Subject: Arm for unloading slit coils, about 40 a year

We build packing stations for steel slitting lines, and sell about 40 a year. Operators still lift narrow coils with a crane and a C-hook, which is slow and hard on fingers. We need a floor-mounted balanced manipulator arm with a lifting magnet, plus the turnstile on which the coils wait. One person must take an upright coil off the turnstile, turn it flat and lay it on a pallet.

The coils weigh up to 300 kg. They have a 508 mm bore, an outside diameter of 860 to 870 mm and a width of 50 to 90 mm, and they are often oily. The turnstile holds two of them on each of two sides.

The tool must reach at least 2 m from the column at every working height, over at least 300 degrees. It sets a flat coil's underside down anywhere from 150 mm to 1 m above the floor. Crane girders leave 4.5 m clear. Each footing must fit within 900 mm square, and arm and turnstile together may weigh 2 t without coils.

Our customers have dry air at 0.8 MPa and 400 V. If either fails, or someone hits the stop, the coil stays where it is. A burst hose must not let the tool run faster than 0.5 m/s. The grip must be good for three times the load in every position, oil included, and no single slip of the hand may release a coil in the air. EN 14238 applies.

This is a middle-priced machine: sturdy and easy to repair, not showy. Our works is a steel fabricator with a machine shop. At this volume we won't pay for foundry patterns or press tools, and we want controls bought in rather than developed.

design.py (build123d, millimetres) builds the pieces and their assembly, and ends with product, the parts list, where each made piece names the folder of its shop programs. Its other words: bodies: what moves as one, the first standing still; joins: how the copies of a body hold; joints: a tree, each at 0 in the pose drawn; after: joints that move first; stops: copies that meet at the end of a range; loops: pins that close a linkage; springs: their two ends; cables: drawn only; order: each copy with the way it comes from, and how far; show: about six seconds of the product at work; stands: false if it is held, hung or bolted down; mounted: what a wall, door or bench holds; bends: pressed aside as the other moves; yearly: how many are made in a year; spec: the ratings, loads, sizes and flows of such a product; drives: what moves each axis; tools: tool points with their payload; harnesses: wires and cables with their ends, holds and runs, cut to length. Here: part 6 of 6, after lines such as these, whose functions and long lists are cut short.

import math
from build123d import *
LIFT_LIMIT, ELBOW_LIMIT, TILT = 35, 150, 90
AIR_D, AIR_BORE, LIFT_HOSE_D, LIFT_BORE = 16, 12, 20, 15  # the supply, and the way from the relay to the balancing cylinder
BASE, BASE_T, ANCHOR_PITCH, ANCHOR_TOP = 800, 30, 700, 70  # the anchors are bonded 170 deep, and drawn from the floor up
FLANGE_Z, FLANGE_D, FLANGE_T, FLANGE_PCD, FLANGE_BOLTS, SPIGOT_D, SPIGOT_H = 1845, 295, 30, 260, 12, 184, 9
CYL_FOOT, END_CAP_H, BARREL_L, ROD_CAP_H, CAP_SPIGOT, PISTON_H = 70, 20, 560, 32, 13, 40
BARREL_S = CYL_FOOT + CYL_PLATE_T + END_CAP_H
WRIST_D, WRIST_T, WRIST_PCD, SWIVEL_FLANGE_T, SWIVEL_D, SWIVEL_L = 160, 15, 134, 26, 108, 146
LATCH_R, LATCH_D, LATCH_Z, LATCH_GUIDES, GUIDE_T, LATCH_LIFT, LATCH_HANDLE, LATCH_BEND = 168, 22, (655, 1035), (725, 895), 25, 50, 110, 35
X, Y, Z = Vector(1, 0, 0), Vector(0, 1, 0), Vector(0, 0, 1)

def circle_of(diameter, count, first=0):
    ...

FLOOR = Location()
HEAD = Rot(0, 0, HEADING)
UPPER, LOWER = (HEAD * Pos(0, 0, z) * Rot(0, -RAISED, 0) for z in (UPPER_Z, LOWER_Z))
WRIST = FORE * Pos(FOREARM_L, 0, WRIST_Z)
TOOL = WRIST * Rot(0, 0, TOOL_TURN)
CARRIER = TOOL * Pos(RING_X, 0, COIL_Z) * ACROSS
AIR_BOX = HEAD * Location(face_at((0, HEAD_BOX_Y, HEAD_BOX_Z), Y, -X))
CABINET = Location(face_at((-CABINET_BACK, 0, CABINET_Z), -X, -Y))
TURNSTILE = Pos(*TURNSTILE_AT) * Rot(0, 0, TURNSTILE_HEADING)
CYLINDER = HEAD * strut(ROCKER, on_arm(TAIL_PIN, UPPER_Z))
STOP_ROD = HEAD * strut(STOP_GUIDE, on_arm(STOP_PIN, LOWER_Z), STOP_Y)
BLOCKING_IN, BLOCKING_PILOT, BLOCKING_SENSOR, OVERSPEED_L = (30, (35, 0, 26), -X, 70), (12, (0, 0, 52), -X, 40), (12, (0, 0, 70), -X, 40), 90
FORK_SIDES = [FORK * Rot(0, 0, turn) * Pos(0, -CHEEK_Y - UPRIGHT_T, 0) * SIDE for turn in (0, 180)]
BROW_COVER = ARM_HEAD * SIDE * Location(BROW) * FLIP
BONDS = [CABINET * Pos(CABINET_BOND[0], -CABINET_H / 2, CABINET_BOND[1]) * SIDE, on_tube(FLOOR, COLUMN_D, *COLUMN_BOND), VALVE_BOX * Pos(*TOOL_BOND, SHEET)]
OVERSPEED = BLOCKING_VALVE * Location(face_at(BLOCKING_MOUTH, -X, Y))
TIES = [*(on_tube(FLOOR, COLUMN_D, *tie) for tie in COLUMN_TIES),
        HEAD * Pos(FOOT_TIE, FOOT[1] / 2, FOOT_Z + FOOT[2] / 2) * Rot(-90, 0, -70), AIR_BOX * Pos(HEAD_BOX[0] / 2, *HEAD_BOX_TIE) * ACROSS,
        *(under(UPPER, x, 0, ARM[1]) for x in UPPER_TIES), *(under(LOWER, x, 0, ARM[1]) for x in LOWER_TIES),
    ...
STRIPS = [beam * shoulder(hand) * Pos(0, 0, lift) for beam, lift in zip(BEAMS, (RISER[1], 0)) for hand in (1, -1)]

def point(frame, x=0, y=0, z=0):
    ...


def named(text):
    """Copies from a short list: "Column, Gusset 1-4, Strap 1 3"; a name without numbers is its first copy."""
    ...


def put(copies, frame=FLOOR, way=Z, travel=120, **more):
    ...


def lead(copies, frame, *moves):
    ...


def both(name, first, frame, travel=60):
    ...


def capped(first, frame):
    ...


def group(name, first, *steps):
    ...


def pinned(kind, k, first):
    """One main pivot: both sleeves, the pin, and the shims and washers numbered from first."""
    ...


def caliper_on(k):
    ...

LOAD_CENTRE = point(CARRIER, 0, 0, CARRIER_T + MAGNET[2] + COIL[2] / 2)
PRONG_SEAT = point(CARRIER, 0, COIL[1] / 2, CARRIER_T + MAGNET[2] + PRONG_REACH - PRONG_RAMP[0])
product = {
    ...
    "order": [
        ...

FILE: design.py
        put("@hub"), put("Flange bolt 1-12", travel=800), *(lead(f"Flange nut {k}", FLOOR, Z * -30, Vector(*spot)) for k, spot in enumerate(circle_of(FLANGE_PCD, FLANGE_BOLTS), 1)),
        put("Slew disc", travel=650), put("Slew disc pin 1-6", travel=650), put("Slew disc screw 1-12", travel=650),
        put("Bumper post", travel=650), put("Bumper nut", way=-Z), put("Bumper", travel=650),
        put("@head", travel=650), put("Upper slew cone", travel=850), put("Slew locknut", travel=850), put("Union stem, Union body", travel=850), put("Union screw 1-4", travel=850),
        put("Union cap", travel=750), put("Union cap screw 1-4", travel=750),
        group("lift brake", "Lift brake bracket", *caliper_on(3)), put("@lift brake", HEAD, -X, 250), put("Bracket screw 1 2", HEAD, X),
        put("@lower arm", LOWER, X, 300), *pinned("Fork", 2, 3), put("@upper arm", travel=400), *pinned("Fork", 1, 1),
        put("@arm head", HEAD, X, 300), *pinned("Head", 1, 5), *pinned("Head", 2, 7),
        put("Head pin 3 4", HEAD, -Y, 350), *both("Spacer ring", 1, HEAD), *both("Spacer ring", 3, HEAD), *both("Tie link", 1, HEAD), *capped(9, HEAD), *capped(11, HEAD),
        put("@cylinder", HEAD, -X, 400), put("Cylinder pin 1 2", HEAD, -Y, 250), *capped(13, HEAD), *capped(15, HEAD),
        put("Stop swivel", HEAD, -Y), *capped(17, HEAD), put("Stop eye", HEAD, -Y), put("Stop bush", HEAD, -Y), put("End washer 19", HEAD, -Y), put("Pin screw 19", HEAD, -Y),
        put("Stop nut", HEAD, -Y), put("Stop nut 2", HEAD, -Y), put("Stop rod", STOP_ROD, -Z, 620), put("Stop nut 3", STOP_ROD, -Z), put("Stop nut 4", STOP_ROD, -Z),
        put("@forearm", way=-Z, travel=300), put("Upper elbow cone", travel=400), put("Elbow locknut", travel=400), put("Elbow top seal", travel=400),
        *caliper_on(1), *caliper_on(2), put("@tool", way=-Z),
        *(lead(f"Wrist {kind} {k}", WRIST, Z * lift, Vector(*spot) * 2) for kind, lift in (("screw", 60), ("nut", -20)) for k, spot in enumerate(circle_of(WRIST_PCD, 6, 30), 1)),
        put("@cabinet", way=-X, travel=300), put("Strap 3 4", way=X), put("Strap bolt 1-4", way=X, travel=250), lead("Strap nut 1 4", FLOOR, X * -15, Y * 250), lead("Strap nut 2 3", FLOOR, X * -15, Y * -250),
        put("Bond stud", BONDS[1]), put("Earth nut 15", BONDS[1]), put("Earth nut 16", BONDS[1]), put("Earth nut 14", way=-Z),
        *(put(f"Tie mount {k}", TIES[k - 1]) for k in (*range(1, 6), 27, *range(9, 23))),
        *(put(f"{name} {numbers}", side) for side, k in zip(FORK_SIDES, (1, 2)) for name, numbers in (("Cover spacer", f"{4 * k - 3}-{4 * k}"), ("Fork cover", k), ("Fork cover screw", f"{4 * k - 3}-{4 * k}"))),
        put("Head cover", BROW_COVER), put("Head cover screw 1-4", BROW_COVER), put("Air box lid", AIR_BOX), put("Lid screw 1-4", AIR_BOX), put("Valve box lid", TOOL, -X, 400), put("Lid screw 5-8"),
        put("Earth nut 7 9 10", CABINET, travel=260), lead("Earth nut 11", CABINET, Y * 30, X * -30, Z * 150), lead("@door", CABINET, X * -22, Z * 120), put("Hinge screw 1-4", CABINET, -X),
        group("turnstile", "@beams", put("Drum bearing inner, Drum bearing outer", way=-Z), put("Drum bearing inner 2, Drum bearing outer 2"), put("Wear strip 1-4"),
              *(put(screws, strip) for screws, strip in zip(("Riser screw 1-6", "Riser screw 7-12", "Strip screw 1-6", "Strip screw 7-12"), STRIPS)),
              put("Latch bolt", travel=450), lead("Latch pin 1 2", TURNSTILE, X * 45, Y * -200)),
        put("Floor plate"), put("@stand"), put("Anchor 5-8"), put("Anchor washer 5-8"), put("Anchor nut 5-8"),
        put("Drum ring", travel=450), put("@turnstile", travel=450), put("Drum ring 2"), put("Drum cap"), put("Drum cap screw 1-4"),
        put("Slit coil", TURNSTILE, X, 520), put("Slit coil 2", TURNSTILE, X, 280), put("Coil", CARRIER),
    ],
    "show": [
        {"move": {"slew": -25, "elbow": 25, "swivel": 40, "latch": LATCH_LIFT}, "seconds": 1.4},
        {"move": {"tilt": TILT, "turnstile": 60}, "seconds": 1.2},
        {"move": {"lift": -40, "turnstile": 90}, "seconds": 1.3},
        {"move": {"lift": 0, "turnstile": 120}, "seconds": 1.1},
        {"move": {"slew": 0, "elbow": 0, "swivel": 0, "tilt": 0, "turnstile": 180}, "seconds": 1.3},
        {"move": {"latch": 0}, "seconds": 0.2},
    ],
    "stands": False,
    "mounted": named("Base plate, Floor plate, Anchor 1-8"),  # the anchors are M20 x 240, bonded in the floor; only their ends are drawn
    "spec": {
        "grams": 1500000,
        "volts": 400,
        "mates": [["Base plate-1", f"holes {ANCHOR_PITCH}"], ["Column flange-1", f"PCD {FLANGE_PCD}"], ["Wrist flange-1", f"PCD {WRIST_PCD}"], ["Rod cap-1", "G1/2"]],
        "flows": [{"of": "air", "bar": 8, "in": point(OVERSPEED, z=OVERSPEED_L - 2), "out": point(CYLINDER, 0, -70, BARREL_S + BARREL_L - 30), "bore": LIFT_BORE}],
        "loads": [*({"on": copy, "newtons": 3700, "way": [0, 0, -1], "at": at} for copy, at in (("Carrier ring-1", LOAD_CENTRE), ("Coil prong-1", PRONG_SEAT))),  # 1.25 times the rated load
                  {"in": "Barrel-1", "bar": 9}],
    },
}
